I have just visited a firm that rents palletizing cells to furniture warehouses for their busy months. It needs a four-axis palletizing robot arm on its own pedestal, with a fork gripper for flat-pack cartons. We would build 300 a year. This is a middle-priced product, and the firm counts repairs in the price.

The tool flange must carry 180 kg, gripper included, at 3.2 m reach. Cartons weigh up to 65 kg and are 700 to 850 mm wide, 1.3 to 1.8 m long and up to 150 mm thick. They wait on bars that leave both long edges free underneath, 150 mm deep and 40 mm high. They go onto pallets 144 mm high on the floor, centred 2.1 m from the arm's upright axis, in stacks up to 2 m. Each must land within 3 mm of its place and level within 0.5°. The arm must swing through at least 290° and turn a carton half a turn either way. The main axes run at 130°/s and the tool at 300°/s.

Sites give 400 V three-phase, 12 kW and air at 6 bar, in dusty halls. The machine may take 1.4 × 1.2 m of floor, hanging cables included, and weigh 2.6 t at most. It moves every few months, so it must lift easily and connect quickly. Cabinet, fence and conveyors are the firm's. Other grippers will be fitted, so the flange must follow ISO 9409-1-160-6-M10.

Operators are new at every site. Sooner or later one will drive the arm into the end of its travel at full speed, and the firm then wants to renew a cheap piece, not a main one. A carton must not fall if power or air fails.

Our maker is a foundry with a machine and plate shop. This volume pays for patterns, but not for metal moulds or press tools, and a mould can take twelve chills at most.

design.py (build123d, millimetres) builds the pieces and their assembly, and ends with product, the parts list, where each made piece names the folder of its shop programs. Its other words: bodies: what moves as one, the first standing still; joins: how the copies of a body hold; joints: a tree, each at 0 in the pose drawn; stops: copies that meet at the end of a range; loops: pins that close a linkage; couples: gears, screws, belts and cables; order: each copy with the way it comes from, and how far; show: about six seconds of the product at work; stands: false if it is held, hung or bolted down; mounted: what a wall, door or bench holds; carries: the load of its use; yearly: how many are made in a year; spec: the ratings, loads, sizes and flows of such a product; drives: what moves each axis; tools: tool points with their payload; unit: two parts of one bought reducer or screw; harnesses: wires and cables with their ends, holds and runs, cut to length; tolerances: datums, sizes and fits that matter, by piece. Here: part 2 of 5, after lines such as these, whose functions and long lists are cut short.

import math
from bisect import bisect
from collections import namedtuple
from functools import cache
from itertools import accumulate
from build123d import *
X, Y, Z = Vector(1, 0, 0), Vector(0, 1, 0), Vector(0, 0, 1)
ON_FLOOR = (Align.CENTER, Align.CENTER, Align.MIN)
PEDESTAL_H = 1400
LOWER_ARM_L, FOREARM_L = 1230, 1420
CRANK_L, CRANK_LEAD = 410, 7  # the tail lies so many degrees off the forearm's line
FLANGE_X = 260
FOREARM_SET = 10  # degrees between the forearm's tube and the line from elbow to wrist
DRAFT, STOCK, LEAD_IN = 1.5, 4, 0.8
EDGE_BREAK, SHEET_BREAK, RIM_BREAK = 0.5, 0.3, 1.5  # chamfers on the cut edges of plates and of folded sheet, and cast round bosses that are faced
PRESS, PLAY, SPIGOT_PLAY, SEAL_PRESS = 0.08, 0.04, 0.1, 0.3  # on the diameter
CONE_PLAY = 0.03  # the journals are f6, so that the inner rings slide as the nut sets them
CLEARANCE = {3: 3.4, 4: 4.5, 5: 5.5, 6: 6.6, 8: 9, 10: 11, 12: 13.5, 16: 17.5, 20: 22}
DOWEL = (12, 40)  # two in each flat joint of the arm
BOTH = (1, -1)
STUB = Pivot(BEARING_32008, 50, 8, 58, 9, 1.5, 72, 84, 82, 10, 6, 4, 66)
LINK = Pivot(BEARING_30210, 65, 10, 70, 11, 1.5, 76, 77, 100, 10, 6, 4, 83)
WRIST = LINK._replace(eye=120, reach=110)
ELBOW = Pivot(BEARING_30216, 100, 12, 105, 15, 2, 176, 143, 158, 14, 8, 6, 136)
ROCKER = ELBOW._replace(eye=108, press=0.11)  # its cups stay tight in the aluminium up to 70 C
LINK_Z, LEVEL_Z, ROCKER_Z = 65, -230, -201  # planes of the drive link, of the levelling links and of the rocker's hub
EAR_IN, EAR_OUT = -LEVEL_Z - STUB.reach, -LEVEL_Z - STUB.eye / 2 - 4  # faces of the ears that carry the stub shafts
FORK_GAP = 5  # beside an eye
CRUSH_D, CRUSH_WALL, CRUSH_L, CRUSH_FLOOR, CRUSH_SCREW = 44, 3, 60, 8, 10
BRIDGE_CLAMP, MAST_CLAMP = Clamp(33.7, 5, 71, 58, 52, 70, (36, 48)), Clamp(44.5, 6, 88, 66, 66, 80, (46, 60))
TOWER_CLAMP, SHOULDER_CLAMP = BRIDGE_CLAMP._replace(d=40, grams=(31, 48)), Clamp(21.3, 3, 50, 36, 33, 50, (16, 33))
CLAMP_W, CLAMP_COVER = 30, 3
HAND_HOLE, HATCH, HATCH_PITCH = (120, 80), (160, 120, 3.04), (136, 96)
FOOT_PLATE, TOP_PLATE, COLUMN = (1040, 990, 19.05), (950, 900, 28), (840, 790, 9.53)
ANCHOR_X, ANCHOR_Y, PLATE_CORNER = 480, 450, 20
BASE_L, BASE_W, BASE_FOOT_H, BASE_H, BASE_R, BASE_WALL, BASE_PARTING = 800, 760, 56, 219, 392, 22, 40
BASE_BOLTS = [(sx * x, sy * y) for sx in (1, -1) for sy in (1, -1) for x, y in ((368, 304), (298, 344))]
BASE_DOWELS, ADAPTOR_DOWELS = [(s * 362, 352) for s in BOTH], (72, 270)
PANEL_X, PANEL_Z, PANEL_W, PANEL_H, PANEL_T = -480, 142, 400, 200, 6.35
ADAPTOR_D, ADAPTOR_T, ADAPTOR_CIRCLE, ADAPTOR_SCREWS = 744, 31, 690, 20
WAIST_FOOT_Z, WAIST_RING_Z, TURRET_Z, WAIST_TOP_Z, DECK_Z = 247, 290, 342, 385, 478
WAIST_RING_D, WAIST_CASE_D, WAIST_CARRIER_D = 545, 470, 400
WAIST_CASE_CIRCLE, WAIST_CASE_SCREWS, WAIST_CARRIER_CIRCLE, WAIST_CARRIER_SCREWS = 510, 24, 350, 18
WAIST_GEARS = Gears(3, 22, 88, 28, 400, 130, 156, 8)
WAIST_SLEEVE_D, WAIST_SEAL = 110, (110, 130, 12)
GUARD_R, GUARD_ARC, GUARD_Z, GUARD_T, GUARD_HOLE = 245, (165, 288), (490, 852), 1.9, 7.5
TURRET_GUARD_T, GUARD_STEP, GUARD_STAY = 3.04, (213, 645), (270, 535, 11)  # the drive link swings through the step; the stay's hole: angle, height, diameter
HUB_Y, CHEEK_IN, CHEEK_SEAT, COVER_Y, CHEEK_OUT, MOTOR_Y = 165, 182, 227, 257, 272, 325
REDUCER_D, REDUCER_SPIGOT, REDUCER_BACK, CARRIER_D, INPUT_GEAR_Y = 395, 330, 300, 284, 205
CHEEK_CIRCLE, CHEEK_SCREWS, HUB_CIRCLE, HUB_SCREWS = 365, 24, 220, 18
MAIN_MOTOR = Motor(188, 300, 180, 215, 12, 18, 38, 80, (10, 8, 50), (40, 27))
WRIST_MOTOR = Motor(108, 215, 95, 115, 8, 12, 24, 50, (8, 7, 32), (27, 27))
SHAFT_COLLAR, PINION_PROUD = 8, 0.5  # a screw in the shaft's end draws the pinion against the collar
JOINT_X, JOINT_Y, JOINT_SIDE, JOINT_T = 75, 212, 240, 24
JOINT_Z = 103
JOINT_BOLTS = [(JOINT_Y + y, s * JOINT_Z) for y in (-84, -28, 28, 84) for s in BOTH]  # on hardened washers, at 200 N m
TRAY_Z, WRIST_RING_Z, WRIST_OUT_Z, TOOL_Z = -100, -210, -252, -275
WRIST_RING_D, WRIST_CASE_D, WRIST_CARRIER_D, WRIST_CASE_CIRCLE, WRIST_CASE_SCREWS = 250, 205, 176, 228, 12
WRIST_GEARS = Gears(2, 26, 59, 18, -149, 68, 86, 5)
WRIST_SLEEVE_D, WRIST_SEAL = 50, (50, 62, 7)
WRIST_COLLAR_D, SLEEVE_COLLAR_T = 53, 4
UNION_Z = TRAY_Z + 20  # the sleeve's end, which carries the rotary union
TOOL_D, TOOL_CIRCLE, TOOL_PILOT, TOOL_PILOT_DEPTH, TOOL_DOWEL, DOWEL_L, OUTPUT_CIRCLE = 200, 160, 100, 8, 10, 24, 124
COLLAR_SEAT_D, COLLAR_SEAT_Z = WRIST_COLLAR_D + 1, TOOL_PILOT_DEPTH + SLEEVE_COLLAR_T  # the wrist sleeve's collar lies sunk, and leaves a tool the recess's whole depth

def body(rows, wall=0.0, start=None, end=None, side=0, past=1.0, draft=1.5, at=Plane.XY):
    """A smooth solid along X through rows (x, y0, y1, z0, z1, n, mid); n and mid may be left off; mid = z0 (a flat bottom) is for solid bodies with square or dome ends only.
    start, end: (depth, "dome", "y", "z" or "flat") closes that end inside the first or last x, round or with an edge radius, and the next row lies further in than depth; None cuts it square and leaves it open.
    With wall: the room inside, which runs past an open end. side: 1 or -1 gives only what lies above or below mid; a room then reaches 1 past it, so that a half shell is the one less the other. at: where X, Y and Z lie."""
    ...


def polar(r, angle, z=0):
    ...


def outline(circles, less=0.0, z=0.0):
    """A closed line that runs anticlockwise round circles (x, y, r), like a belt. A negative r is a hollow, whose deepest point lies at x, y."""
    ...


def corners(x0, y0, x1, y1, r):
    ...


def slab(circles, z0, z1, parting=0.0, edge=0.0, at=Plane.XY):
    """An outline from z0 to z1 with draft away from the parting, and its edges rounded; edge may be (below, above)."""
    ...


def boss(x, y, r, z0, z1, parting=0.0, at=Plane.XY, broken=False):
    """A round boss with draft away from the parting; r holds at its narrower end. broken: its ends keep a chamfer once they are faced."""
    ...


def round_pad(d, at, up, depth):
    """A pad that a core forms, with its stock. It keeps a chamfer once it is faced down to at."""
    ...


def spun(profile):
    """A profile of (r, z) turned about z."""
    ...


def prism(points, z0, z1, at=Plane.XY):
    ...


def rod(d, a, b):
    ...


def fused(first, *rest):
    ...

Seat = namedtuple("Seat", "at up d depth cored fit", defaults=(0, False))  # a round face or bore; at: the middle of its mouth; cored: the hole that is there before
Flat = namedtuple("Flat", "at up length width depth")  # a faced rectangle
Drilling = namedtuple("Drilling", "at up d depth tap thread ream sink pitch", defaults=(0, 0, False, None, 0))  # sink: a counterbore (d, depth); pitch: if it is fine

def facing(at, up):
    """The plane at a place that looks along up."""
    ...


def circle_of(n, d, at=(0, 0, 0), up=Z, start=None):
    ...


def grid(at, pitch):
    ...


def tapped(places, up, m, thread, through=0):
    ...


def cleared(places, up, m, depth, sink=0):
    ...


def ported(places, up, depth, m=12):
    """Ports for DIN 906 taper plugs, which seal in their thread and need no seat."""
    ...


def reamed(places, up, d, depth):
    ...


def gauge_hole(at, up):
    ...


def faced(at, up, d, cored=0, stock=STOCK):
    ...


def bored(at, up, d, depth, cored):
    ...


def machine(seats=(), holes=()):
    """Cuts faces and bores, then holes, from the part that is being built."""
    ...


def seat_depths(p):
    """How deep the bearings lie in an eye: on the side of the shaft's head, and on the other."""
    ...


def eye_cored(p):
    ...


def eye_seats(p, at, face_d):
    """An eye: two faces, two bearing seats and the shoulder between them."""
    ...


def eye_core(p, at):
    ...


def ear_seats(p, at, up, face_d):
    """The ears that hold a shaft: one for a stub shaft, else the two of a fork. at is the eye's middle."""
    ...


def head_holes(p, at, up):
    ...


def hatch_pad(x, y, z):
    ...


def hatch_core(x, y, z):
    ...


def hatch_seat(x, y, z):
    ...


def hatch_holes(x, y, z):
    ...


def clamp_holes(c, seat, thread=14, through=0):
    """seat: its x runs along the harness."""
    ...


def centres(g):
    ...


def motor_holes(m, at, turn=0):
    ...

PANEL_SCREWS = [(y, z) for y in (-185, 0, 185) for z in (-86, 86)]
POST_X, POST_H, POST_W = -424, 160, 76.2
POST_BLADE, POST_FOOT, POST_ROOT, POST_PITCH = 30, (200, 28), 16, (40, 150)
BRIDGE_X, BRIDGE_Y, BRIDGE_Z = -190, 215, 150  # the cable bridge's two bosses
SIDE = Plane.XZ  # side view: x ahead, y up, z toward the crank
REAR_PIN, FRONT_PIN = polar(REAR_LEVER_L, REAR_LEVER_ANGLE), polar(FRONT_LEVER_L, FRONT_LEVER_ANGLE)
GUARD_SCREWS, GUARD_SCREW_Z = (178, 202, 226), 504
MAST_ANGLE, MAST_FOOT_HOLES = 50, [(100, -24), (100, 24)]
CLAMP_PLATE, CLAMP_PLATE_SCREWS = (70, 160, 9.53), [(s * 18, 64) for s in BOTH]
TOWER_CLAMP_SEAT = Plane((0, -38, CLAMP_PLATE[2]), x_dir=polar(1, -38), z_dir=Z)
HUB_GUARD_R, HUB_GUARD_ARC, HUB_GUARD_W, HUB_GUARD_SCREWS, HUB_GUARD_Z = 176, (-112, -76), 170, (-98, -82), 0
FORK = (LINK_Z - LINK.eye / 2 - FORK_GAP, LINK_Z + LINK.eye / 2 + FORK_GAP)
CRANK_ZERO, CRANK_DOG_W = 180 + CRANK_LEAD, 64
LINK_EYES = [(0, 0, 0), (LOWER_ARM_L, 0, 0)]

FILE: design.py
# ---------------------------------------------------------------- Elbow housing and forearm

TAIL_PIN = polar(CRANK_L, CRANK_ZERO + FOREARM_SET, LINK_Z)
WRIST_PIN = polar(FOREARM_L, FOREARM_SET)
HOUSING = [(0, 0, 94), (JOINT_X + 6, 110, -30), (JOINT_X - 17, 310, 24), (-22, 304, 30), (-100, 200, -100), (TAIL_PIN.X, TAIL_PIN.Y, 62), (-215, -92, -200)]
HOUSING_PORT = (-118, 172, -42)  # for the spare loop of the tool lines
HOUSING_SEATS = [*ear_seats(ELBOW, (0, 0, 0), Z, 176), *ear_seats(LINK, TAIL_PIN, Z, 112), Flat(Vector(JOINT_X + 12, JOINT_Y + 2, 0), X, JOINT_SIDE + 16, 300, 12)]
JOINT_HOLES = tapped([(JOINT_X, y, z) for y, z in JOINT_BOLTS], X, 16, 34, 50)
JOINT_DOWELS = [(JOINT_X, JOINT_Y, s * JOINT_Z) for s in BOTH]


def tail_hole(share, z):
    """A tapped hole square to the drafted back of the tail, at a share of its length."""
    slope = math.tan(math.radians(DRAFT))
    back = outline(HOUSING, abs(z - LINK_Z) * slope, z).edges().sort_by(SortBy.LENGTH)[-1]
    return tapped([back @ share], ((back % share).cross(Z) + Z * math.copysign(slope, z - LINK_Z)).normalized(), 6, 14)[0]


TAIL_POSTS = [tail_hole(0.85, 8), tail_hole(0.4, 114)]
HOUSING_HOLES = TAIL_POSTS + head_holes(ELBOW, (0, 0, 0), Z) + head_holes(LINK, TAIL_PIN, Z) + JOINT_HOLES + reamed(JOINT_DOWELS, X, DOWEL[0], DOWEL[1] / 2)
HOUSING_FIXTURE = [Drilling(Vector(x, y, z), up, 6.8, 46) for x, y, low in ((-5, 270, -139), (-110, -10, -139), (-318, -95, -9)) for z, up in ((139, Z), (low, -Z))]  # it is screwed to the table by these


@cache
def elbow_housing_skin():
    block = slab(HOUSING, -139, 139, LINK_Z, 14)
    tail = LINK_Z - LINK.reach + 3
    scoop = Plane.XZ * Solid.extrude(Face(outline([(-560, -260, 10), (-207, -260, 10), (-298, tail - 62, 62), (-560, tail - 10, 10)], z=-400)), Z * 800)
    return fused(block - scoop, boss(0, 0, 81, -ELBOW.reach - STOCK, ELBOW.reach + STOCK, LINK_Z, broken=True), boss(TAIL_PIN.X, TAIL_PIN.Y, 52, LINK_Z - LINK.reach - STOCK, LINK_Z + LINK.reach + STOCK, LINK_Z, broken=True))


@cache
def elbow_housing_core():
    half = ELBOW.eye / 2 + FORK_GAP + 4
    spur = slab([(-218, -54, 22), (-150, -44, 22), (-150, 80, 20), (-208, 54, 22)], -26, 40, LINK_Z, (8, 0))
    ramp = slab([(-276, -130, 12), (-218, -96, 20), (-208, 54, 20), (-276, 2, 12)], -26, 40, LINK_Z) & prism([(-290, 22), (-220, -16), (-220, 36), (-290, 36)], -200, 200, SIDE)  # it keeps the tail's floor even over the scoop
    fork = slab([(-296, -182, 20), (127, -182, 20), (127, 63, 20), (20, 60, 46), (-118, 100, 28), (-178, 52, 20), (-210, -56, -16), (-252, -110, 20)], -half, half, LINK_Z, (14, 5))  # it leaves the wall from the tail to the far cheek thick to its edge
    channel = slab([(-500, -215, 12), (-100, -215, 12), (-118, 124, 30), (-372, -49, -6), (-412, -10, 12), (-500, -10, 12)], *FORK, LINK_Z, 5)
    room = slab([(-112, 122, 24), (16, 104, 24), (16, 295, 24), (-8, 290, 24), (-78, 186, -100)], -118, 120, LINK_Z, 12)
    mouth = slab(corners(0, JOINT_Y - 75, JOINT_X + 70, JOINT_Y + 75, 20), -62, 70, LINK_Z, 14)
    port = rod(60, Vector(HOUSING_PORT) + polar(-45, 132), Vector(HOUSING_PORT) + polar(45, 132))
    return fused(fork, channel, spur, ramp, room, mouth, port, boss(0, 0, 40, -180, 180, LINK_Z), boss(TAIL_PIN.X, TAIL_PIN.Y, 25, -45, 175, LINK_Z))


def make_elbow_housing():
    with BuildPart() as housing:
        add(elbow_housing_skin())
        add(elbow_housing_core(), mode=Mode.SUBTRACT)
        machine(HOUSING_SEATS, HOUSING_HOLES + HOUSING_FIXTURE)
    return housing.part


FOREARM_ROWS = [(JOINT_X + 10, 114, 318, -82, 82, 5), (320, 132, 316, -78, 78, 5), (560, 150, 312, -72, 72, 5), (850, 152, 294, -66, 66, 5), (1100, 160, 286, -60, 60, 5), (1290, 178, 294, -56, 56, 5), (WRIST_PIN.X, 194, 300, -55, 55, 5)]
FOREARM_WALL = 14
FOREARM_OUTLET = [(890, 224, 30), (920, 224, 30)]  # on the rod's side, and short, as every swing of the waist twists the tube
FOREARM_PORTS = [(470, 230), (760, 226)]  # carry the core, on the rod's side
FOREARM_SEATS = [*eye_seats(WRIST, WRIST_PIN, 130), *(Flat(Vector(JOINT_X - 10, JOINT_Y, s * 121), Z * s, 20, JOINT_SIDE + 30, 122) for s in (1, -1))]
FOREARM_LANDS = [Flat(Vector(JOINT_X + JOINT_T + 10, JOINT_Y, s * 122), Z * s, 20, JOINT_SIDE + 30, 36) for s in (1, -1)]  # under the screws' heads
FOREARM_HATCH = (320, 224, -84)
FOREARM_SEATS += [*FOREARM_LANDS, hatch_seat(*FOREARM_HATCH)]
FOREARM_EARTH = tapped([(*FOREARM_PORTS[0], 46)], -Z, 6, 10)[0]  # on a boss inside, behind the first port
FOREARM_VENT = Drilling(Vector(1273, 234, 57), Z, 8.5, 20)
FOREARM_AIM = -10  # of the two wrist loops where they leave their clips
FOREARM_POSTS = tapped([Vector(1130, 223, -80) + polar(s * 28, FOREARM_AIM + 90) for s in BOTH], -Z, 6, 14)
FOREARM_HOLES = cleared([(JOINT_X, y, z) for y, z in JOINT_BOLTS], -X, 16, JOINT_T + 6) + reamed(JOINT_DOWELS, -X, DOWEL[0], JOINT_T + 2) + hatch_holes(*FOREARM_HATCH) + [*FOREARM_POSTS, FOREARM_EARTH, FOREARM_VENT]


@cache
def forearm_skin():
    flange = slab(corners(JOINT_X - 5.5, JOINT_Y - JOINT_SIDE / 2, JOINT_X + JOINT_T + 5, JOINT_Y + JOINT_SIDE / 2, 12), -JOINT_SIDE / 2, JOINT_SIDE / 2, edge=4)
    return fused(body(FOREARM_ROWS), flange, hatch_pad(*FOREARM_HATCH), slab([(h.at.X, h.at.Y, 9) for h in FOREARM_POSTS], FOREARM_POSTS[0].at.Z, -50), boss(WRIST_PIN.X, WRIST_PIN.Y, 60, -WRIST.eye / 2 - STOCK, WRIST.eye / 2 + STOCK))


@cache
def forearm_core():
    room = body(FOREARM_ROWS, FOREARM_WALL, end=(30, "dome"), past=80) - boss(WRIST_PIN.X, WRIST_PIN.Y, 58, -70, 70) - boss(FOREARM_EARTH.at.X, FOREARM_EARTH.at.Y, 11, FOREARM_EARTH.at.Z, 70, 70)
    return Compound([fused(room, slab(FOREARM_OUTLET, -100, -20), hatch_core(*FOREARM_HATCH), *(boss(x, y, 20, -115, -20) for x, y in FOREARM_PORTS)), eye_core(WRIST, tuple(WRIST_PIN))])


def make_forearm():
    with BuildPart() as forearm:
        add(forearm_skin())
        add(forearm_core(), mode=Mode.SUBTRACT)
        machine(FOREARM_SEATS, FOREARM_HOLES)
    return forearm.part


# ---------------------------------------------------------------- Levelling linkage

ROCKER_PARTING = -(EAR_IN + EAR_OUT) / 2
ROCKER_PINS = [FRONT_PIN + Z * LEVEL_Z, REAR_PIN + Z * LEVEL_Z]
ROCKER_SEATS = [*eye_seats(ROCKER, (0, 0, ROCKER_Z), 186), *(s for pin in ROCKER_PINS for s in ear_seats(STUB, pin, Z, 92))]
ROCKER_HOLES = [h for pin in ROCKER_PINS for h in head_holes(STUB, pin, Z)]
ROCKER_FIXTURE = [Drilling(Vector(x, y, ROCKER_PARTING + 7), Z, 6.8, 16) for x, y in ((-245, 170), (-10, 135), (190, 182))]  # through the web


@cache
def rocker_skin():
    plate = slab([(0, 0, 95), (FRONT_PIN.X, FRONT_PIN.Y, 50), (-40, 205, -500), (REAR_PIN.X, REAR_PIN.Y, 50), (-215, 62, -200)], 3 - EAR_OUT, -EAR_IN - 3, ROCKER_PARTING, 6)
    web = [(-170, 112, 16), (150, 122, 16), (232, 208, 16), (-40, 174, -500), (-270, 178, 16)]
    pockets = [slab(web, ROCKER_PARTING + 7, -100, 0, (6, 0)), slab(web, -240, ROCKER_PARTING - 7, -300, (0, 6))]
    ears = [boss(pin.X, pin.Y, 42, -EAR_OUT - STOCK, STOCK - EAR_IN, ROCKER_PARTING) for pin in ROCKER_PINS]
    return fused(plate - pockets, boss(0, 0, 85, ROCKER_Z - ROCKER.eye / 2 - STOCK, ROCKER_Z + ROCKER.eye / 2 + STOCK, ROCKER_PARTING), *ears)


def rocker_core():
    return Compound([boss(0, 0, eye_cored(ROCKER) / 2, -290, -115, ROCKER_PARTING), *(boss(pin.X, pin.Y, 18, -220, -115, ROCKER_PARTING) for pin in ROCKER_PINS)])


def make_rocker():
    with BuildPart() as rocker:
        add(rocker_skin())
        add(rocker_core(), mode=Mode.SUBTRACT)
        machine(ROCKER_SEATS, ROCKER_HOLES + ROCKER_FIXTURE)
    return rocker.part


LEVEL_BOW = [(0, 0, 41), (112, 172, -100), (560, 203, -600), (1110, 58, -120), (LOWER_ARM_L, 0, 41), (1120, 25, 105), (540, -120, 400), (180, 85, 190)]
LEVEL_LINK_SEATS = [s for eye in LINK_EYES for s in eye_seats(STUB, eye, 100)]
LEVEL_LINK_HOLES = [Drilling(Vector(x, y, 22), Z, 20, 45) for x, y in ((920, 156), (980, 134))]
LEVEL_LINK_FIXTURE = [Drilling(Vector(x, y, 22), Z, 6.8, 45) for x, y in ((28, 85), (400, 238), (850, 180), (1150, 78))]  # along its middle line


def stub_eye(x=0, broken=False):
    return boss(x, 0, 45, -STUB.eye / 2 - STOCK, STUB.eye / 2 + STOCK, broken=broken)


@cache
def levelling_link_skin():
    return fused(slab(LEVEL_BOW, -22, 22, edge=10), *(stub_eye(x, broken=True) for x in (0, LOWER_ARM_L)))


def levelling_link_core():
    return Compound([eye_core(STUB, eye) for eye in LINK_EYES])


def make_levelling_link():
    with BuildPart() as link:
        add(levelling_link_skin())
        add(levelling_link_core(), mode=Mode.SUBTRACT)
        machine(LEVEL_LINK_SEATS, LEVEL_LINK_HOLES + LEVEL_LINK_FIXTURE)
    return link.part


ROD_D, ROD_WALL, ROD_SHANK = 33.7, 6.35, 230  # seamless steel tube: the rod buckles at 54 kN
ROD_EYE_SEATS = eye_seats(STUB, (0, 0, 0), 100)
# The eye is bevelled for a single-bevel butt weld (ISO 9692-1) through the tube's whole wall. A step sets the root gap, and the spigot backs the root
WELD_BEVEL, WELD_STEP, WELD_GAP, ROD_SPIGOT_D, ROD_SPIGOT_L = 45, 0.7, 4, 20.6, 15
WELD_ROOT, WELD_RISE = (ROD_D / 2 - ROD_WALL + WELD_STEP, ROD_SHANK - WELD_GAP), ROD_WALL + 1
ROD_EYE_END = [(ROD_SPIGOT_D / 2 - 1, ROD_SHANK + ROD_SPIGOT_L), (ROD_SPIGOT_D / 2, ROD_SHANK + ROD_SPIGOT_L - 1), (ROD_SPIGOT_D / 2, ROD_SHANK), (WELD_ROOT[0], ROD_SHANK), WELD_ROOT,
               (WELD_ROOT[0] + WELD_RISE, WELD_ROOT[1] - WELD_RISE * math.tan(math.radians(WELD_BEVEL)))]
ROD_VENT = [Drilling(Vector(ROD_SHANK + 60, 0, -ROD_D / 2), -Z, 3, ROD_WALL + 1)]


def rod_eye_skin():
    end = ROD_SHANK + ROD_SPIGOT_L + 3
    return stub_eye() + Rot(0, 90, 0) * spun([(0, 25), (25.5, 25), (22, 130), (ROD_D / 2, ROD_SHANK), (ROD_SPIGOT_D / 2 + STOCK, end), (0, end + 1)])


def rod_eye_core():
    return eye_core(STUB, (0, 0, 0))


def make_rod_eye():
    with BuildPart() as eye:
        add(rod_eye_skin())
        add(rod_eye_core(), mode=Mode.SUBTRACT)
        (_, tip), (_, shoulder) = ROD_EYE_END[0], ROD_EYE_END[-1]
        add(Rot(0, 90, 0) * spun([(0, tip), *ROD_EYE_END, (ROD_D, shoulder), (ROD_D, tip + 10), (0, tip + 10)]), mode=Mode.SUBTRACT)
        machine(ROD_EYE_SEATS)
    return eye.part


def make_rod_tube():
    with BuildPart() as tube:
        with BuildSketch(Plane.YZ.offset(ROD_SHANK)):
            Circle(ROD_D / 2)
            Circle(ROD_D / 2 - ROD_WALL, mode=Mode.SUBTRACT)
        extrude(amount=FOREARM_L - 2 * ROD_SHANK)
        machine(holes=ROD_VENT)
    return tube.part


# ---------------------------------------------------------------- Wrist housing

TRAY_ROWS = [(10, -56, 52, -104, 104, 6), (85, -88, 4, -106, 106, 6), (165, -128, -40, -122, 122, 5), (265, -146, -80, -138, 138, 4), (360, -138, -92, -126, 126, 4), (445, -124, -94, -100, 100, 4)]  # x, z0, z1, y0, y1, n
HORN_PIN = Vector(FRONT_PIN.X, -LEVEL_Z, FRONT_PIN.Y)
HORN = [(25, -5, 44), (165, -100, 24), (275, -108, 24), (HORN_PIN.X, HORN_PIN.Z, 54), (150, 135, -300)]
BARREL_R = 132
HORN_RIB = ([(80, 72), (108, 66), (212, 104), (222, 150)], 14, 28)  # along the horn's inner face: its plan, and its heights
HORN_FOOT_R, HORN_FOOT_X = 50, (150, 310)  # the fillet in which the horn stands on the tray, and its ends
UNION_POST_X = -52  # from J4
SHIELD_SCREWS = [(x, y, TRAY_Z) for x in (315, 370) for y in (-82, 82)]
SHIELD_HOLES = tapped(SHIELD_SCREWS[:2], Z, 6, 12) + tapped(SHIELD_SCREWS[2:], Z, 6, 12, 40)  # the outer two go through, and first hold it on the table
HORN_WINDOW = corners(130, -82, 228, -20, 20)  # the two wrist loops come in through it from behind the horn
HORN_CLIP_HOLES = tapped([(116, 140, -51 + s * 28) for s in BOTH], Y, 6, 12)
HORN_POST = tapped([(FLANGE_X + 50, EAR_IN + 3, 160)], -Y, 6, 14)
UNION_POST = tapped([(FLANGE_X + UNION_POST_X, 0, TRAY_Z)], Z, 8, 14)
LEVEL_PORT = Vector(FLANGE_X + 55, BARREL_R + 4, WRIST_GEARS.z + WRIST_GEARS.width - 2)  # filled to here, the grease covers 60% of the teeth's width
WRIST_PLUG_HOLES = ported([(FLANGE_X - 50, -55, TRAY_Z)], Z, 30) + ported([LEVEL_PORT], Y, 62)  # to fill the gear room, and to check its level
WRIST_MOTOR_AT = Vector(FLANGE_X + centres(WRIST_GEARS), 0, TRAY_Z)
WRIST_SEATS = [
    *ear_seats(WRIST, (0, 0, 0), -Y, 124),
    *ear_seats(STUB, HORN_PIN, -Y, 92),
    faced((FLANGE_X, 0, WRIST_RING_Z), -Z, 2 * BARREL_R + 10, WRIST_CASE_D - 10),
    bored((FLANGE_X, 0, WRIST_RING_Z), -Z, WRIST_CASE_D, 12, WRIST_CASE_D - 10),
    faced(WRIST_MOTOR_AT, Z, 146, 58),
    faced((FLANGE_X, 0, TRAY_Z), Z, 90, 52),
    bored(WRIST_MOTOR_AT, Z, WRIST_MOTOR.spigot, 5, 58),
    bored((FLANGE_X, 0, TRAY_Z), Z, WRIST_SEAL[1], WRIST_SEAL[2], 52),
]
WRIST_HOLES = [
    *head_holes(WRIST, (0, 0, 0), -Y),
    *head_holes(STUB, HORN_PIN, -Y),
    *tapped(circle_of(WRIST_CASE_SCREWS, WRIST_CASE_CIRCLE, (FLANGE_X, 0, WRIST_RING_Z)), -Z, 10, 24),
    *tapped(motor_holes(WRIST_MOTOR, WRIST_MOTOR_AT), Z, 8, 15),
    *SHIELD_HOLES,
    *HORN_CLIP_HOLES,
    *HORN_POST,
    *WRIST_PLUG_HOLES,
    *UNION_POST,
    *gauge_hole((FLANGE_X, BARREL_R - 1.5, WRIST_RING_Z + 12), Y),
]


@cache
def wrist_housing_skin():
    tray = body([(*row, 0) for row in TRAY_ROWS], end=(45, "y"), at=SIDE)
    barrel = Pos(FLANGE_X, 0) * spun([(0, WRIST_RING_Z - STOCK), (BARREL_R - 2 - RIM_BREAK - STOCK, WRIST_RING_Z - STOCK), (BARREL_R - 2, WRIST_RING_Z + RIM_BREAK), (BARREL_R, -112), (0, -112)])
    horn = slab(HORN, 2 - EAR_OUT, 20, edge=(10, 0), at=SIDE) - prism([(-100, 103), (65, 103), (245, 195), (-100, 195)], -200, 400)
    pads = [slab([(h.at.X, h.at.Z, 11) for h in HORN_CLIP_HOLES], -HORN_CLIP_HOLES[0].at.Y, -100, at=SIDE), boss(LEVEL_PORT.X, LEVEL_PORT.Z, 12, -LEVEL_PORT.Y, -100, at=SIDE)]
    return fused(tray, barrel, horn, *pads, boss(0, 0, 58, -WRIST.reach - STOCK, WRIST.reach + STOCK, at=SIDE, broken=True), boss(HORN_PIN.X, HORN_PIN.Z, 37, -EAR_OUT - STOCK, -100, at=SIDE, broken=True))

def horn_foot():
    face, top = EAR_IN + 3, TRAY_Z + HORN_FOOT_R
    block = prism([(face - HORN_FOOT_R, TRAY_Z - 12), (face, TRAY_Z - 12), (face, top), (face - HORN_FOOT_R, top)], *HORN_FOOT_X, Plane.YZ)
    return block - rod(2 * HORN_FOOT_R, *((x, face - HORN_FOOT_R, top) for x in HORN_FOOT_X))


@cache
def wrist_housing_core():
    half, r = WRIST.eye / 2 + FORK_GAP, WRIST_CASE_D / 2
    gap = slab([(-100, -110, 12), (56, -110, 12), (80, -48, -6), (175, TRAY_Z + 14, 20), (480, TRAY_Z + 6, 12), (480, 330, 12), (-100, 330, 12)], -170, 130, at=SIDE)
    plan = [(-130, -half), (72, -half), (165, -102), (250, -118), (520, -118), (520, EAR_IN + 3), (235, EAR_IN + 3), (72, half), (-130, half)]
    pads = [round_pad(140, WRIST_MOTOR_AT, Z, 12), rod(84, (FLANGE_X, 0, TRAY_Z - 12), (FLANGE_X, 0, TRAY_Z + STOCK)), round_pad(86, HORN_PIN - Y * STUB.reach, -Y, STUB.reach), prism([(185, -104), (388, -104), (388, 104), (185, 104)], TRAY_Z - 12, TRAY_Z)]
    gear_room = Pos(FLANGE_X, 0) * spun([(0, -250), (r - STOCK, -245), (r - STOCK, WRIST_RING_Z + 10), (r + 2, WRIST_RING_Z + 10), (r + 2, -138), (r - 8, -126), (27, -126), (27, -80), (0, -80)])
    pins = [boss(0, 0, 24, -145, 145, at=SIDE), boss(HORN_PIN.X, HORN_PIN.Z, 18, -220, -100, at=SIDE), slab(HORN_WINDOW, -205, -80, at=SIDE)]
    return fused((gap & prism(plan, -200, 400)) - [*pads, prism(*HORN_RIB), horn_foot()], gear_room, rod(62, WRIST_MOTOR_AT - Z * 68, WRIST_MOTOR_AT + Z * 20), *pins)


def make_wrist_housing():
    with BuildPart() as housing:
        add(wrist_housing_skin())
        add(wrist_housing_core(), mode=Mode.SUBTRACT)
        machine(WRIST_SEATS, WRIST_HOLES)
    return housing.part


# ---------------------------------------------------------------- Sheet and plate


def plate(length, width, thickness, holes=(), corner=5.0, broken=False):
    """A flat plate about the origin, its underside at z = 0; holes are (x, y, d). broken: its outline is chamfered on both faces."""
    with BuildPart() as blank:
        with BuildSketch():
            RectangleRounded(length, width, corner) if corner else Rectangle(length, width)
            for x, y, d in holes:
                with Locations((x, y)):
                    Circle(d / 2, mode=Mode.SUBTRACT)
        extrude(amount=thickness)
        if broken:
            faces = blank.faces().sort_by(Axis.Z)
            chamfer(faces[0].outer_wire().edges() + faces[-1].outer_wire().edges(), EDGE_BREAK)
    return blank.part


def folded(points, thickness, radius):
    """The section of a bent sheet that lies to the left of a line of right-angled corners."""
    p = [Vector(*point) for point in points]
    left = [Z.cross(b - a).normalized() * thickness for a, b in zip(p, p[1:])]
    q = [p[0] + left[0], *(c + a + b for c, a, b in zip(p[1:], left, left[1:])), p[-1] + left[-1]]
    face = Face(Wire.make_polygon(p + q[::-1]))
    for k in range(1, len(p) - 1):
        outer, inner = (p[k], q[k]) if left[k - 1].cross(left[k]).Z > 0 else (q[k], p[k])
        for corner, r in ((inner, radius), (outer, radius + thickness)):
            face = face.fillet_2d(r, [face.vertices().sort_by_distance(corner)[0]])
    return face


def rolled(radius, thickness, arc, span, holes, step=None):
    """holes: (angle, z, d). Up to the step's angle the sheet reaches only the step's height."""
    with BuildPart() as shell:
        with BuildSketch(Plane.XZ.rotated((0, 0, arc[0]))):
            Polygon((radius, span[0]), (radius + thickness, span[0]), (radius + thickness, span[1]), (radius, span[1]), align=None)
        revolve(axis=Axis.Z, revolution_arc=arc[1] - arc[0])
        add([rod(d, polar(radius - 2, a, z), polar(radius + 5, a, z)) for a, z, d in holes], mode=Mode.SUBTRACT)
        if step:
            add(prism([(0, 0), *(tuple(polar(2 * radius, a))[:2] for a in (arc[0] - 1, step[0]))], step[1], span[1] + 1), mode=Mode.SUBTRACT)
    return shell.part


ANCHORS = [(x, y) for x in (-ANCHOR_X, 0, ANCHOR_X) for y in (-ANCHOR_Y, 0, ANCHOR_Y) if x or y]
PEDESTAL_VENT = 480
WALL_H = PEDESTAL_H - FOOT_PLATE[2] - TOP_PLATE[2]
TOP_PLATE_HOLES = tapped([(x, y, TOP_PLATE[2]) for x, y in BASE_BOLTS], Z, 20, TOP_PLATE[2], TOP_PLATE[2]) + reamed([(x, y, TOP_PLATE[2]) for x, y in BASE_DOWELS], Z, DOWEL[0], TOP_PLATE[2] + 2)
HOOK_D, HOOK_OUT, HOOK_UP, HOOK_R, HOOK_AT = 15.875, 240, 70, 30, (-COLUMN[0] / 2, -330, 850)  # it carries the coiled cables


def make_foot_plate():
    return plate(*FOOT_PLATE, [(0, 0, PEDESTAL_VENT), *((x, y, 24) for x, y in ANCHORS)], PLATE_CORNER, broken=True)


def make_top_plate():
    with BuildPart() as top:
        add(plate(*TOP_PLATE, [(0, 0, PEDESTAL_VENT)], PLATE_CORNER, broken=True))
        machine(holes=TOP_PLATE_HOLES)
    return top.part


def make_long_wall():
    """Two edges of its outer face are the column's corners; the others lie in welds."""
    with BuildPart() as wall:
        add(plate(COLUMN[0], WALL_H, COLUMN[2], corner=0))
        chamfer(wall.edges().filter_by(Axis.Y).group_by(Axis.Z)[-1], EDGE_BREAK)
    return wall.part


def make_short_wall():
    return plate(COLUMN[1] - 2 * COLUMN[2], WALL_H, COLUMN[2], corner=0)


def make_cable_hook():
    with BuildPart() as hook:
        with BuildLine():
            FilletPolyline((0, 0, 0), (-HOOK_OUT, 0, 0), (-HOOK_OUT, 0, HOOK_UP), radius=HOOK_R)
        with BuildSketch(Plane.YZ):
            Circle(HOOK_D / 2)
        sweep()
    return hook.part


POST_HOLES = cleared([(y, 0, x) for x, y in grid((POST_W / 2, 0), POST_PITCH)], -Y, 16, POST_FOOT[1])


def post_outline(stock=0):
    (length, high), r = POST_FOOT, POST_BLADE / 2
    with BuildSketch() as profile:
        Polygon((-length / 2, -stock), (length / 2, -stock), (length / 2, high), (r, high), (r, POST_H), (-r, POST_H), (-r, high), (-length / 2, high), align=None)
        fillet([v for v in profile.vertices() if abs(v.Y - high) < 1e-6 and abs(v.X) < POST_BLADE], POST_ROOT)
        fillet(profile.vertices().group_by(Axis.Y)[-1], 6)
    return profile.sketch.face()


def make_stop_post():
    """It lies on its side."""
    with BuildPart() as post:
        extrude(post_outline(), POST_W, dir=Z)
        chamfer(post.edges().filter_by(Plane.XY), EDGE_BREAK)
        machine(holes=POST_HOLES)
    return post.part


def make_harness_cover():
    return plate(*HATCH, [(x, y, 7) for x, y in [(0, 0), *grid((0, 0), HATCH_PITCH)]], 12)


ADAPTOR_RECESS = BASE_H + ADAPTOR_T - WAIST_FOOT_Z
ADAPTOR_SEATS = [bored((0, 0, ADAPTOR_T), Z, WAIST_CARRIER_D, ADAPTOR_RECESS, 96), bored((0, 0, ADAPTOR_T - ADAPTOR_RECESS), Z, WAIST_SLEEVE_D, ADAPTOR_T - ADAPTOR_RECESS + 0.5, 96)]
ADAPTOR_RIM_HOLES = cleared(circle_of(ADAPTOR_SCREWS, ADAPTOR_CIRCLE, (0, 0, ADAPTOR_T)), Z, 16, ADAPTOR_T, 11)
ADAPTOR_HUB_HOLES = cleared(circle_of(WAIST_CARRIER_SCREWS, WAIST_CARRIER_CIRCLE), -Z, 16, ADAPTOR_T)
WAIST_DRAIN = ported([(-68, 0, 0)], -Z, ADAPTOR_T)  # under the reducer, between sleeve and carrier
ADAPTOR_HOLES = ADAPTOR_RIM_HOLES + ADAPTOR_HUB_HOLES + WAIST_DRAIN + reamed([polar(ADAPTOR_CIRCLE / 2, a, ADAPTOR_T) for a in ADAPTOR_DOWELS], Z, DOWEL[0], ADAPTOR_T + 2) + gauge_hole((0, ADAPTOR_D / 2, ADAPTOR_T / 2), Y)


def make_adaptor_ring():
    with BuildPart() as ring:
        Cylinder(ADAPTOR_D / 2, ADAPTOR_T, align=ON_FLOOR)
        chamfer(ring.edges().filter_by(GeomType.CIRCLE), EDGE_BREAK)
        machine(ADAPTOR_SEATS, ADAPTOR_HOLES)
    return ring.part


# The connector plate is drawn as seen from behind the robot. The sockets are heavy-duty housings: size 24B with a frame for six modules for the power, size 16B for the signals.
Socket = namedtuple("Socket", "name at flange pitch cut hood gland")
SOCKETS = POWER_SOCKET, SIGNAL_SOCKET = Socket("Power", (122, -4), 140, (32, 130), (35, 108), 120, 43), Socket("Signal", (55, 10), 113, (32, 103), (35, 82), 94, 30)
AIR_INLET = (-10, -35)
GREASE_OUTLET = (-10, 22)
EARTH_BAR, EARTH_BAR_AT, EARTH_BAR_SCREWS, EARTH_WAYS, EARTH_PITCH = (10, 92, 14), (154, -7), 82, 8, 9
BOARD, BOARD_AT, BOARD_PITCH, STANDOFF_H, CELL_AT = (100, 90, 1.6), (-95, 0), (90, 80), 10, (13, -27)


SOCKET_HOLES = tapped([(x, y, PANEL_T) for s in SOCKETS for x, y in grid(s.at, s.pitch)], Z, 4, PANEL_T, PANEL_T)
STANDOFF_HOLES = tapped([(x, y, 0) for x, y in grid(BOARD_AT, BOARD_PITCH)], -Z, 3, PANEL_T, PANEL_T)
EARTH_BAR_HOLES = tapped([(EARTH_BAR_AT[0], EARTH_BAR_AT[1] + s * EARTH_BAR_SCREWS / 2, 0) for s in BOTH], -Z, 4, PANEL_T, PANEL_T)


def make_connector_plate():
    with BuildPart() as panel:
        add(plate(PANEL_W, PANEL_H, PANEL_T, [(*AIR_INLET, 20.5), (*GREASE_OUTLET, 20.5), *((x, y, 7) for x, y in PANEL_SCREWS)], 8, broken=True))
        with BuildSketch():
            for socket in SOCKETS:
                with Locations(socket.at):
                    RectangleRounded(*socket.cut, 3)
        extrude(amount=PANEL_T, mode=Mode.SUBTRACT)
        machine(holes=SOCKET_HOLES + STANDOFF_HOLES + EARTH_BAR_HOLES)
    return panel.part


def make_encoder_board():
    return plate(*BOARD, [*((x, y, 3.2) for x, y in grid((0, 0), BOARD_PITCH)), *((CELL_AT[0] + s * 8.5, CELL_AT[1], 3) for s in (1, -1))], 0)


BRIDGE = (2 * BRIDGE_Y + 30, 40, 7.94)
BRIDGE_CLAMP_SEAT = Plane((0, 0, 0), x_dir=-Y, z_dir=-Z)
BRIDGE_HOLES = clamp_holes(BRIDGE_CLAMP, BRIDGE_CLAMP_SEAT, BRIDGE[2], BRIDGE[2])


def make_cable_bridge():
    with BuildPart() as bridge:
        add(plate(*BRIDGE, [(x, 0, 9.5) for x in (-BRIDGE_Y, BRIDGE_Y)]))
        machine(holes=BRIDGE_HOLES)
    return bridge.part


# The mast is an angle beside the waist sleeve, drawn about J1
MAST_T, MAST_R, MAST_W, MAST_H, MAST_X, MAST_HOLE = 6.35, 9, MAST_CLAMP.length, 54, (57, 116), 9.5
MAST_CLAMP_SEAT = Plane((MAST_X[0], 0, MAST_H - CLAMP_W / 2), x_dir=Z, z_dir=-X)
MAST_HOLES = clamp_holes(MAST_CLAMP, MAST_CLAMP_SEAT, MAST_T, MAST_T)


def make_cable_mast():
    with BuildPart() as mast:
        extrude(Plane.XZ * folded([(MAST_X[0], MAST_H), (MAST_X[0], 0), (MAST_X[1], 0)], MAST_T, MAST_R), MAST_W / 2, both=True)
        with Locations(*MAST_FOOT_HOLES):
            Cylinder(MAST_HOLE / 2, 4 * MAST_T, mode=Mode.SUBTRACT)
        machine(holes=MAST_HOLES)
    return mast.part


CLAMP_PLATE_HOLES = clamp_holes(TOWER_CLAMP, TOWER_CLAMP_SEAT, CLAMP_PLATE[2], CLAMP_PLATE[2])


def make_clamp_plate():
    with BuildPart() as carrier:
        add(plate(*CLAMP_PLATE, [(x, y, MAST_HOLE) for x, y in CLAMP_PLATE_SCREWS]))
        machine(holes=CLAMP_PLATE_HOLES)
    return carrier.part


TURRET_GUARD = (GUARD_R, TURRET_GUARD_T, GUARD_ARC, GUARD_Z, [*((a, GUARD_SCREW_Z, GUARD_HOLE) for a in GUARD_SCREWS), GUARD_STAY], GUARD_STEP)
HUB_GUARD = (HUB_GUARD_R, GUARD_T, HUB_GUARD_ARC, (-HUB_GUARD_W / 2, HUB_GUARD_W / 2), [(a, HUB_GUARD_Z, GUARD_HOLE) for a in HUB_GUARD_SCREWS])


def make_turret_guard():
    with BuildPart() as guard:
        add(rolled(*TURRET_GUARD))
        chamfer([edge for face in guard.faces().sort_by(SortBy.AREA)[-2:] for edge in face.outer_wire().edges()], SHEET_BREAK)
    return guard.part


def make_hub_guard():
    return rolled(*HUB_GUARD)


SHIELD_X, SHIELD_Y, SHIELD_H, SHIELD_R, SHIELD_FOOT, SHIELD_RISE = (285, 415), 66, 188, 20, (99, 28), 6


def make_wrist_guard():
    (back, front), rise = SHIELD_X, SHIELD_RISE
    with BuildPart() as guard:
        extrude(Pos(0, 0, rise) * folded([(back, -SHIELD_Y), (front, -SHIELD_Y), (front, SHIELD_Y), (back, SHIELD_Y)], GUARD_T, SHIELD_R), SHIELD_H - rise, dir=Z)
        foot = extrude(Plane.YZ.offset(back) * folded([(SHIELD_Y - GUARD_T, rise), (SHIELD_Y - GUARD_T, 0), (SHIELD_Y + SHIELD_FOOT[1], 0)], GUARD_T, GUARD_T), SHIELD_FOOT[0], dir=X)
        mirror(foot, Plane.XZ)
        with Locations(*[(x, y) for x, y, _ in SHIELD_SCREWS]):
            Cylinder(GUARD_HOLE / 2, 4 * GUARD_T, mode=Mode.SUBTRACT)
    return guard.part


# ---------------------------------------------------------------- Drive parts

COVER_RIM_Y, COVER_LUG = 280, corners(-18, 122, 18, 160, 5)
COVER_SEATS = [faced((0, 0, COVER_Y), -Z, REDUCER_D + 6, REDUCER_BACK - 12), bored((0, 0, COVER_Y), -Z, REDUCER_BACK, 35, REDUCER_BACK - 14), faced((0, 0, MOTOR_Y), Z, 270, 100), bored((0, 0, MOTOR_Y), Z, MAIN_MOTOR.spigot, 6, 100)]
COVER_RIM_HOLES = cleared(circle_of(CHEEK_SCREWS, CHEEK_CIRCLE, (0, 0, COVER_RIM_Y)), Z, 12, COVER_RIM_Y - COVER_Y, 5)
COVER_PLUG_HOLES = ported(circle_of(2, 236, (0, 0, MOTOR_Y), start=90), Z, 34)
COVER_HOLES = COVER_RIM_HOLES + COVER_PLUG_HOLES + tapped(motor_holes(MAIN_MOTOR, (0, 0, MOTOR_Y)), Z, 12, 20)


def motor_cover_skin():
    r, back = REDUCER_D / 2, REDUCER_BACK / 2 - STOCK
    lugs = [Rot(0, 0, a) * slab(COVER_LUG, 300, MOTOR_Y - 2, edge=(0, 2)) for a in (0, 180)]
    return spun([(back, COVER_Y - STOCK), (r, COVER_Y - STOCK), (r - 0.7, COVER_RIM_Y - 2), (r - 2.7, COVER_RIM_Y), (169, COVER_RIM_Y), (166, COVER_RIM_Y + 3), (164, 304), (158, 310), (136, 312), (132, 316), (131.4, MOTOR_Y - RIM_BREAK), (131.4 - RIM_BREAK - STOCK, MOTOR_Y + STOCK), (0, MOTOR_Y + STOCK), (0, COVER_Y - STOCK)]) + lugs


def motor_cover_core():
    r = REDUCER_BACK / 2 - STOCK
    return spun([(0, 220), (r - 1, 220), (r, COVER_Y - STOCK), (r - 1, 291), (r - 4, 294), (56, 294), (54, 360), (0, 360)])


def make_motor_cover():
    with BuildPart() as cover:
        add(motor_cover_skin())
        add(motor_cover_core(), mode=Mode.SUBTRACT)
        machine(COVER_SEATS, COVER_HOLES)
    return cover.part


def turned(profile, holes=()):
    with BuildPart() as piece:
        with BuildSketch(Plane.XZ):
            Polygon(*profile, align=None)
        revolve(axis=Axis.Z)
        machine(holes=holes)
    return piece.part


BACKLASH, PRESSURE_ANGLE = 0.1, 20


def toothed(module, teeth):
    """The outline of an involute spur gear, with a tooth on +x."""
    pitch_r, angle = module * teeth / 2, math.radians(PRESSURE_ANGLE)
    base_r, root_r, tip_r = pitch_r * math.cos(angle), pitch_r - 1.25 * module, pitch_r + module
    involute = lambda a: math.tan(a) - a
    half = lambda r: math.degrees((math.pi * module / 2 - BACKLASH) / (2 * pitch_r) + involute(angle) - involute(math.acos(min(base_r / r, 1))))
    start = max(base_r, root_r)
    radii, edges = [start + (tip_r - start) * f for f in (0, 0.1, 0.3, 0.6, 1)], []
    for k in range(teeth):
        a, b = 360 * k / teeth, 360 * (k + 1) / teeth
        for side in (-1, 1):
            edges.append(Edge.make_spline([polar(r, a + side * half(r)) for r in radii]))
            if root_r < base_r:
                edges.append(Edge.make_line(polar(root_r, a + side * half(start)), polar(start, a + side * half(start))))
        edges.append(Edge.make_three_point_arc(*(polar(tip_r, a + side * half(tip_r)) for side in (-1, 0, 1))))
        edges.append(Edge.make_three_point_arc(*(polar(root_r, t) for t in (a + half(start), (a + b) / 2, b - half(start)))))
    return Face(Wire(edges))


def centre_gear_holes(g):
    return cleared(circle_of(6, g.circle, (0, 0, g.width)), Z, g.screw, g.width, g.screw + 1)


def centre_gear(g):
    with BuildPart() as gear:
        extrude(toothed(g.module, g.wheel), g.width, dir=Z)
        machine([bored((0, 0, 0), -Z, g.bore, g.width, 0)], centre_gear_holes(g))
    return gear.part


def keyway_top(m):
    return m.shaft / 2 + 3.3  # DIN 6885


def pinion_hub(g, m):
    """Width of the teeth, and diameter and end of the hub."""
    return g.width + 4, g.module * (g.pinion - 3.5), m.shaft_l - SHAFT_COLLAR + PINION_PROUD


def pinion(g, m):
    width, hub_d, end = pinion_hub(g, m)
    with BuildPart() as gear:
        extrude(toothed(g.module, g.pinion), width, dir=Z)
        Cylinder(hub_d / 2, end, align=ON_FLOOR)
        Box(keyway_top(m), m.key[0], end, align=(Align.MIN, Align.CENTER, Align.MIN), mode=Mode.SUBTRACT)
        machine([bored((0, 0, end), Z, m.shaft, end, 0)])
    return gear.part


def make_waist_centre_gear():
    return centre_gear(WAIST_GEARS)


def make_wrist_centre_gear():
    return centre_gear(WRIST_GEARS)


def make_waist_pinion():
    return pinion(WAIST_GEARS, MAIN_MOTOR)


def make_wrist_pinion():
    return pinion(WRIST_GEARS, WRIST_MOTOR)


def cable_sleeve_profile(d, bore, collar, seat, length):
    """Only the seat is pressed in; the seal's track passes the hole freely."""
    tight, track = (d + PRESS) / 2, d / 2 - 0.05
    return [(bore / 2, -SLEEVE_COLLAR_T), (collar / 2, -SLEEVE_COLLAR_T), (collar / 2, 0), (tight, 0), (tight, seat), (track, seat + 2), (track, length - 3), (d / 2 - 1, length), (bore / 2, length)]


WAIST_SLEEVE = cable_sleeve_profile(WAIST_SLEEVE_D, 97.2, 113.5, WAIST_FOOT_Z - BASE_H, DECK_Z + 12 - BASE_H)
WRIST_SLEEVE = cable_sleeve_profile(WRIST_SLEEVE_D, 41.3, WRIST_COLLAR_D, WRIST_OUT_Z - TOOL_Z - COLLAR_SEAT_Z, UNION_Z - TOOL_Z - COLLAR_SEAT_Z)


def make_waist_sleeve():
    return turned(WAIST_SLEEVE)


def make_wrist_sleeve():
    return turned(WRIST_SLEEVE)


CRUSH_CUP = [(CLEARANCE[CRUSH_SCREW] / 2, 0), (CRUSH_D / 2, 0), (CRUSH_D / 2, CRUSH_L), (CRUSH_D / 2 - CRUSH_WALL, CRUSH_L), (CRUSH_D / 2 - CRUSH_WALL, CRUSH_FLOOR), (CLEARANCE[CRUSH_SCREW] / 2, CRUSH_FLOOR)]


def make_crush_cup():
    return turned(CRUSH_CUP)


# The tool flange has its face at z = 0
TOOL_T = WRIST_OUT_Z - TOOL_Z
COLLAR_SEAT = [(WRIST_SLEEVE_D / 2, COLLAR_SEAT_Z), (COLLAR_SEAT_D / 2, COLLAR_SEAT_Z), (COLLAR_SEAT_D / 2, TOOL_PILOT_DEPTH)]
TOOL_FLANGE = [*COLLAR_SEAT, (TOOL_PILOT / 2, TOOL_PILOT_DEPTH), (TOOL_PILOT / 2, LEAD_IN), (TOOL_PILOT / 2 + LEAD_IN, 0), (TOOL_D / 2 - 1, 0), (TOOL_D / 2, 1), (TOOL_D / 2, TOOL_T + 1.5), (WRIST_CARRIER_D / 2 + 0.4, TOOL_T + 1.5), (WRIST_CARRIER_D / 2, TOOL_T + 1.1), (WRIST_CARRIER_D / 2, TOOL_T), (WRIST_SLEEVE_D / 2, TOOL_T)]
OUTPUT_HOLES = cleared(circle_of(6, OUTPUT_CIRCLE, start=0), -Z, 12, TOOL_T, 13)
TOOL_FLANGE_HOLES = [*OUTPUT_HOLES, *tapped(circle_of(6, TOOL_CIRCLE), -Z, 10, TOOL_T, TOOL_T), Drilling(X * (TOOL_CIRCLE / 2), -Z, TOOL_DOWEL, TOOL_T, ream=True)]
DRAIN_R, DRAIN_ANGLE, DRAIN_Z = 32, 17, 15.5  # old grease leaves under the reducer, between sleeve and carrier
WRIST_DRAIN = ported([polar(TOOL_D / 2, DRAIN_ANGLE, DRAIN_Z)], polar(1, DRAIN_ANGLE), TOOL_D / 2 - DRAIN_R, 8)
TOOL_FLANGE_PORTS = [Drilling(polar(DRAIN_R, DRAIN_ANGLE, TOOL_T), Z, 6, TOOL_T - DRAIN_Z), *WRIST_DRAIN, *gauge_hole((0, TOOL_D / 2, TOOL_T / 2), Y)]


def make_tool_flange():
    return turned(TOOL_FLANGE, TOOL_FLANGE_HOLES + TOOL_FLANGE_PORTS)


# ---------------------------------------------------------------- Pivot shafts and sleeves, about the middle of their eye

ELBOW_CAP, CENTRE_HOLE = (112, 30), 7


def cone_backs(p):
    """Where the backs of the two inner rings lie."""
    near, far = seat_depths(p)
    return p.eye / 2 - near + p.bearing.t, far - p.eye / 2 - p.bearing.t


def nut_face(p):
    return cone_backs(p)[1] if p is STUB else ROCKER_Z + cone_backs(ROCKER)[1] if p is ELBOW else -p.reach - 1


def shaft_profile(p):
    r, collar, head, top = p.bearing.bore / 2, (p.collar - PLAY) / 2, p.head_d / 2, p.reach + p.head_t
    shoulder, nut = cone_backs(p)[0], nut_face(p)
    end, relief, journal = nut - p.nut_w - 1, r - 0.8 * p.pitch, r - CONE_PLAY / 2
    cap = [(ELBOW_CAP[0] / 2, top), (ELBOW_CAP[0] / 2, top + ELBOW_CAP[1] - 5), (ELBOW_CAP[0] / 2 - 5, top + ELBOW_CAP[1]), (0, top + ELBOW_CAP[1])] if p is ELBOW else [(0, top)]
    return [(0, end), (r - 1.5, end), (r, end + 1.5), (r, nut - 1), (relief, nut - 1), (relief, nut + 3), (journal, nut + 3), (journal, shoulder), (collar - 1, shoulder), (collar, shoulder + 2), (collar, p.reach), (head, p.reach), (head, top - 1), (head - 1, top), *cap]


def shaft_holes(p):
    return cleared(circle_of(p.screws, p.circle, (0, 0, p.reach + p.head_t)), Z, p.screw, p.head_t, p.screw - 1)


def sleeve_profile(p):
    inner, outer = (p.bearing.bore + PLAY) / 2, (p.collar - PLAY) / 2
    z0, z1 = ROCKER_Z + cone_backs(ROCKER)[0] if p is ELBOW else nut_face(p), cone_backs(p)[1]
    return [(inner, z0), (outer - 1, z0), (outer, z0 + 2), (outer, z1 - 2), (outer - 1, z1), (inner + LEAD_IN, z1), (inner, z1 - LEAD_IN)]


def shaft(p):
    (_, end), *profile = shaft_profile(p)
    return turned([(0, end + CENTRE_HOLE), (CENTRE_HOLE * math.tan(math.radians(30)), end), *profile], shaft_holes(p))


def make_stub_shaft():
    return shaft(STUB)


def make_link_shaft():
    return shaft(LINK)


def make_wrist_shaft():
    return shaft(WRIST)


def make_elbow_shaft():
    return shaft(ELBOW)


def make_link_bush():
    return turned(sleeve_profile(LINK))


def make_wrist_bush():
    return turned(sleeve_profile(WRIST))


def make_elbow_bush():
    return turned(sleeve_profile(ELBOW))


# ---------------------------------------------------------------- Gripper: z = 0 at the top of its frame, the jaws move along y

SPACER_H, SPACER_COLUMN, SPACER_BORE, SPACER_FLANGE, SPACER_WINDOW = 137, 120, 70, 18, 44
SPACER_WINDOW_ANGLE, SPACER_WINDOW_Z = -60, 70
SPACER_WINDOW_WAY = polar(1, SPACER_WINDOW_ANGLE)
SPACER = [(SPACER_BORE / 2, 0), (TOOL_D / 2 - 1, 0), (TOOL_D / 2, 1), (TOOL_D / 2, SPACER_FLANGE), (SPACER_COLUMN / 2, SPACER_FLANGE), (SPACER_COLUMN / 2, SPACER_H - SPACER_FLANGE), (TOOL_D / 2, SPACER_H - SPACER_FLANGE), (TOOL_D / 2, SPACER_H - 1), (TOOL_D / 2 - 1, SPACER_H),
          ((TOOL_PILOT - SPIGOT_PLAY) / 2, SPACER_H), ((TOOL_PILOT - SPIGOT_PLAY) / 2, SPACER_H + 5), (TOOL_PILOT / 2 - 1, SPACER_H + 6), (SPACER_BORE / 2, SPACER_H + 6)]
SPACER_DOWELS = circle_of(2, TOOL_CIRCLE)
SPACER_HOLES = [*cleared(circle_of(6, TOOL_CIRCLE, (0, 0, SPACER_H)), Z, 10, SPACER_FLANGE), *tapped(circle_of(6, TOOL_CIRCLE, start=0), -Z, 12, SPACER_FLANGE, SPACER_FLANGE),
                *reamed([(TOOL_CIRCLE / 2, 0, SPACER_H)], Z, TOOL_DOWEL, DOWEL_L / 2), *reamed(SPACER_DOWELS, -Z, TOOL_DOWEL, DOWEL_L / 2)]
SPACER_SEATS = [Seat(SPACER_WINDOW_WAY * (SPACER_COLUMN / 2) + Z * SPACER_WINDOW_Z, SPACER_WINDOW_WAY, SPACER_WINDOW, 36)]


def make_tool_spacer():
    with BuildPart() as spacer:
        add(spun(SPACER))
        machine(SPACER_SEATS, SPACER_HOLES)
    return spacer.part


FRAME_L, FRAME_W, BEAM_W, BEAM_H = 1660, 390, 40, 80
CHAMBER, CHAMBER_Z = (34, 22), 19  # the two hollows of the extruded section
BEAM_X, RUNG_L = (FRAME_W - BEAM_W) / 2, FRAME_W - 2 * BEAM_W
RUNG_Y, CYLINDER_RUNG_Y = (FRAME_L - BEAM_W) / 2, 480
HAND_PLATE = (FRAME_W, 370, 12.7)
HAND_SCREWS = [(x, y) for x in (-BEAM_X, BEAM_X) for y in (-135, -75, 75, 135)]
CROSS_BAR, CROSS_BAR_Y, CROSS_BAR_PITCH = (FRAME_W, 90, 12.7), -425, (2 * BEAM_X, 50)
BEAM_CAP_T, BEAM_CAP_PLUG, BEAM_CAP_WALL = 4, 12, 2
RAIL_Y, RAIL_END, RAIL_PITCH, RAIL_H, CARRIAGE_PITCH = 770, 20, 60, 30, (32, 36)  # RAIL_Y: the outermost screw
SHORT_RAIL, LONG_RAIL = 5, 14  # screws in the rear and in the front rails
JAW_Y, JAW_STROKE, CARRIAGE_Y = 770, 160, 715
COMB_W, COMB_T, COMB_FLANGE, COMB_WEB, COMB_H, COMB_FOOT = 1190, 4.76, 110, 165, 228, 42
TEETH, TOOTH_W, COMB_HOLES = 9, 54, (6, 7)
COMB_SLOT, COMB_SLOTS = (46, 22), [(s * (283 + 82 * k), -70) for s in BOTH for k in range(4)]
TOOTH_X = [(k - (TEETH - 1) / 2) * (COMB_W - TOOTH_W) / (TEETH - 1) for k in range(TEETH)]
TINE, TINE_SCREW, TINE_NOSE, TINE_BEVEL = (46, 305, 12.7), (14, 26), 5, 20
LUG, LUG_Y, LUG_RIB, LUG_RIB_X = (60, 92, 9.53), 690, (60, 84), 22
STRIPPER_Y, STRIPPER_T, STRIPPER_R, STRIPPER_FLANGE, STRIPPER_WEB, STRIPPER_H = 480, 7.94, 12, 130, 125, 196
BLOCK, BLOCK_Y, BLOCK_PITCH = (38.1, 80, 50.8), 405, 50

# The front stripper and the front jaw ride on a slide, which squeezes parcels 630 to 940 wide against the rear stripper
CLAMP_STROKE, CLAMP_X, CLAMP_NUT = 320, 100, (16, 24, 8)
SLIDE_PLATE, SLIDE_Y, SLIDE_WINDOW, SLIDE_WINDOW_Y, SLIDE_CARRIAGES = (400, 174, 19.05), 407, (250, 96), 398, (360, 445)
CROSSHEAD, CROSSHEAD_WEB, CROSSHEAD_SCREWS = (300, 38.1, 101.6), 14, (-125, -60, 60, 125)

# ISO 15552 cylinders. reach: from the front cap to the rod's shoulder, with the rod out
AirCylinder = namedtuple("AirCylinder", "bore stroke length cap side pitch screw nose nose_l rod thread reach hose")
CYLINDER_Y, CYLINDER_H = CYLINDER_RUNG_Y - BEAM_W / 2, RAIL_H + BEAM_H / 2
JAW_CYLINDER = AirCylinder(40, JAW_STROKE, 105 + JAW_STROKE, 33, 54, 38, 6, 35, 21.3, 16, (12, 1.25, 24), LUG_Y - CYLINDER_Y, (6, 4))
CLAMP_CYLINDER = AirCylinder(63, CLAMP_STROKE, 121 + CLAMP_STROKE, 37, 75, 56.5, 8, 45, 27, 20, (16, 1.5, 32), 470, (8, 5.5))

# The energy chain takes the front jaw's hoses and switch leads to the slide
CHAIN_W, CHAIN_H, CHAIN_PITCH, CHAIN_BEND, CHAIN_LINKS, CHAIN_STRAIGHT = 40, 22, 40, 45, 9, 5  # CHAIN_STRAIGHT: the links before the bend, with the slide out
CHAIN_Y, CHAIN_LUG, CHAIN_FOOT = 200, 7, 24  # the foot lifts the lower run over the jaw's flange
SLIDE_Z = -BEAM_H - RAIL_H - SLIDE_PLATE[2]
CHAIN_X, CHAIN_Z = FRAME_W / 2 + CHAIN_LUG + CHAIN_W / 2, SLIDE_Z + CHAIN_FOOT + CHAIN_H / 2 + CHAIN_PITCH / math.tan(math.radians(CHAIN_BEND / 2))
CHAIN_LUG_SCREWS, CHAIN_FOOT_SCREWS = (196, 218), [(CHAIN_X + s * 10, 372) for s in BOTH]

VALVE_AT, VALVE_PITCH = (150, -5), 110
SENSOR_AT = ((TOOTH_X[6] + TOOTH_X[7]) / 2, 400)  # it looks down between two tines
RUNG_SCREWS = [y + d for y in (-RUNG_Y, CYLINDER_RUNG_Y, RUNG_Y) for d in (-10, 10)]
STRIPPER_SCREWS = grid((0, BLOCK_Y), (2 * BEAM_X, BLOCK_PITCH))


def rail_screws(count):
    return [RAIL_Y - k * RAIL_PITCH for k in range(count)]


def beam_holes(side):
    return [
        *cleared([(side * BEAM_W / 2, y, 0) for y in RUNG_SCREWS], X * side, 8, BEAM_W, 9),
        *tapped([(0, y, BEAM_H / 2) for x, y in HAND_SCREWS + grid((0, CROSS_BAR_Y), CROSS_BAR_PITCH) if x > 0], Z, 8, 11, 11),
        *tapped([(0, s * y, -BEAM_H / 2) for s, count in zip(BOTH, (SHORT_RAIL, LONG_RAIL)) for y in rail_screws(count)], -Z, 5, 11, 11),
        *tapped([(0, y, -BEAM_H / 2) for x, y in STRIPPER_SCREWS if x > 0], -Z, 8, 11, 11),
    ]


def cylinder_seat(c, at, up, thickness):
    return Seat(Vector(at), up, c.nose + 0.5, thickness + 0.5)


def cylinder_holes(c, at, up, thickness):
    return cleared([facing(at, up).from_local_coords(p) for p in grid((0, 0), (c.pitch, c.pitch))], up, c.screw, thickness)


CHAIN_LUG_HOLES = tapped([(-BEAM_W / 2, -y, 0) for y in CHAIN_LUG_SCREWS], -X, 5, 13)
RUNG_HOLES = [h for s in BOTH for h in tapped([(x, s * RUNG_L / 2, 0) for x in (-10, 10)], Y * s, 8, 22)]

JAW_MOUNT, CLAMP_MOUNT = ((c, (BEAM_W / 2, y, 0), X, BEAM_W) for c, y in ((JAW_CYLINDER, 0), (CLAMP_CYLINDER, -CLAMP_X)))
CYLINDER_RUNG_SEATS, CYLINDER_RUNG_HOLES = [cylinder_seat(*JAW_MOUNT), cylinder_seat(*CLAMP_MOUNT)], cylinder_holes(*JAW_MOUNT) + cylinder_holes(*CLAMP_MOUNT)
SLIDE_MOUNT, ROD_MOUNT = (JAW_CYLINDER, (0, CROSSHEAD[1], CYLINDER_H), Y, CROSSHEAD[1]), Vector(-CLAMP_X, CROSSHEAD[1], CYLINDER_H)
CROSSHEAD_SEATS, CROSSHEAD_HOLES = [cylinder_seat(*SLIDE_MOUNT), Seat(ROD_MOUNT, Y, 38, CROSSHEAD[1] - CROSSHEAD_WEB)], cylinder_holes(*SLIDE_MOUNT) + cleared([ROD_MOUNT], Y, 16, CROSSHEAD[1])
CROSSHEAD_THREADS = tapped([(x, CROSSHEAD[1] / 2, 0) for x in CROSSHEAD_SCREWS], -Z, 8, 19)
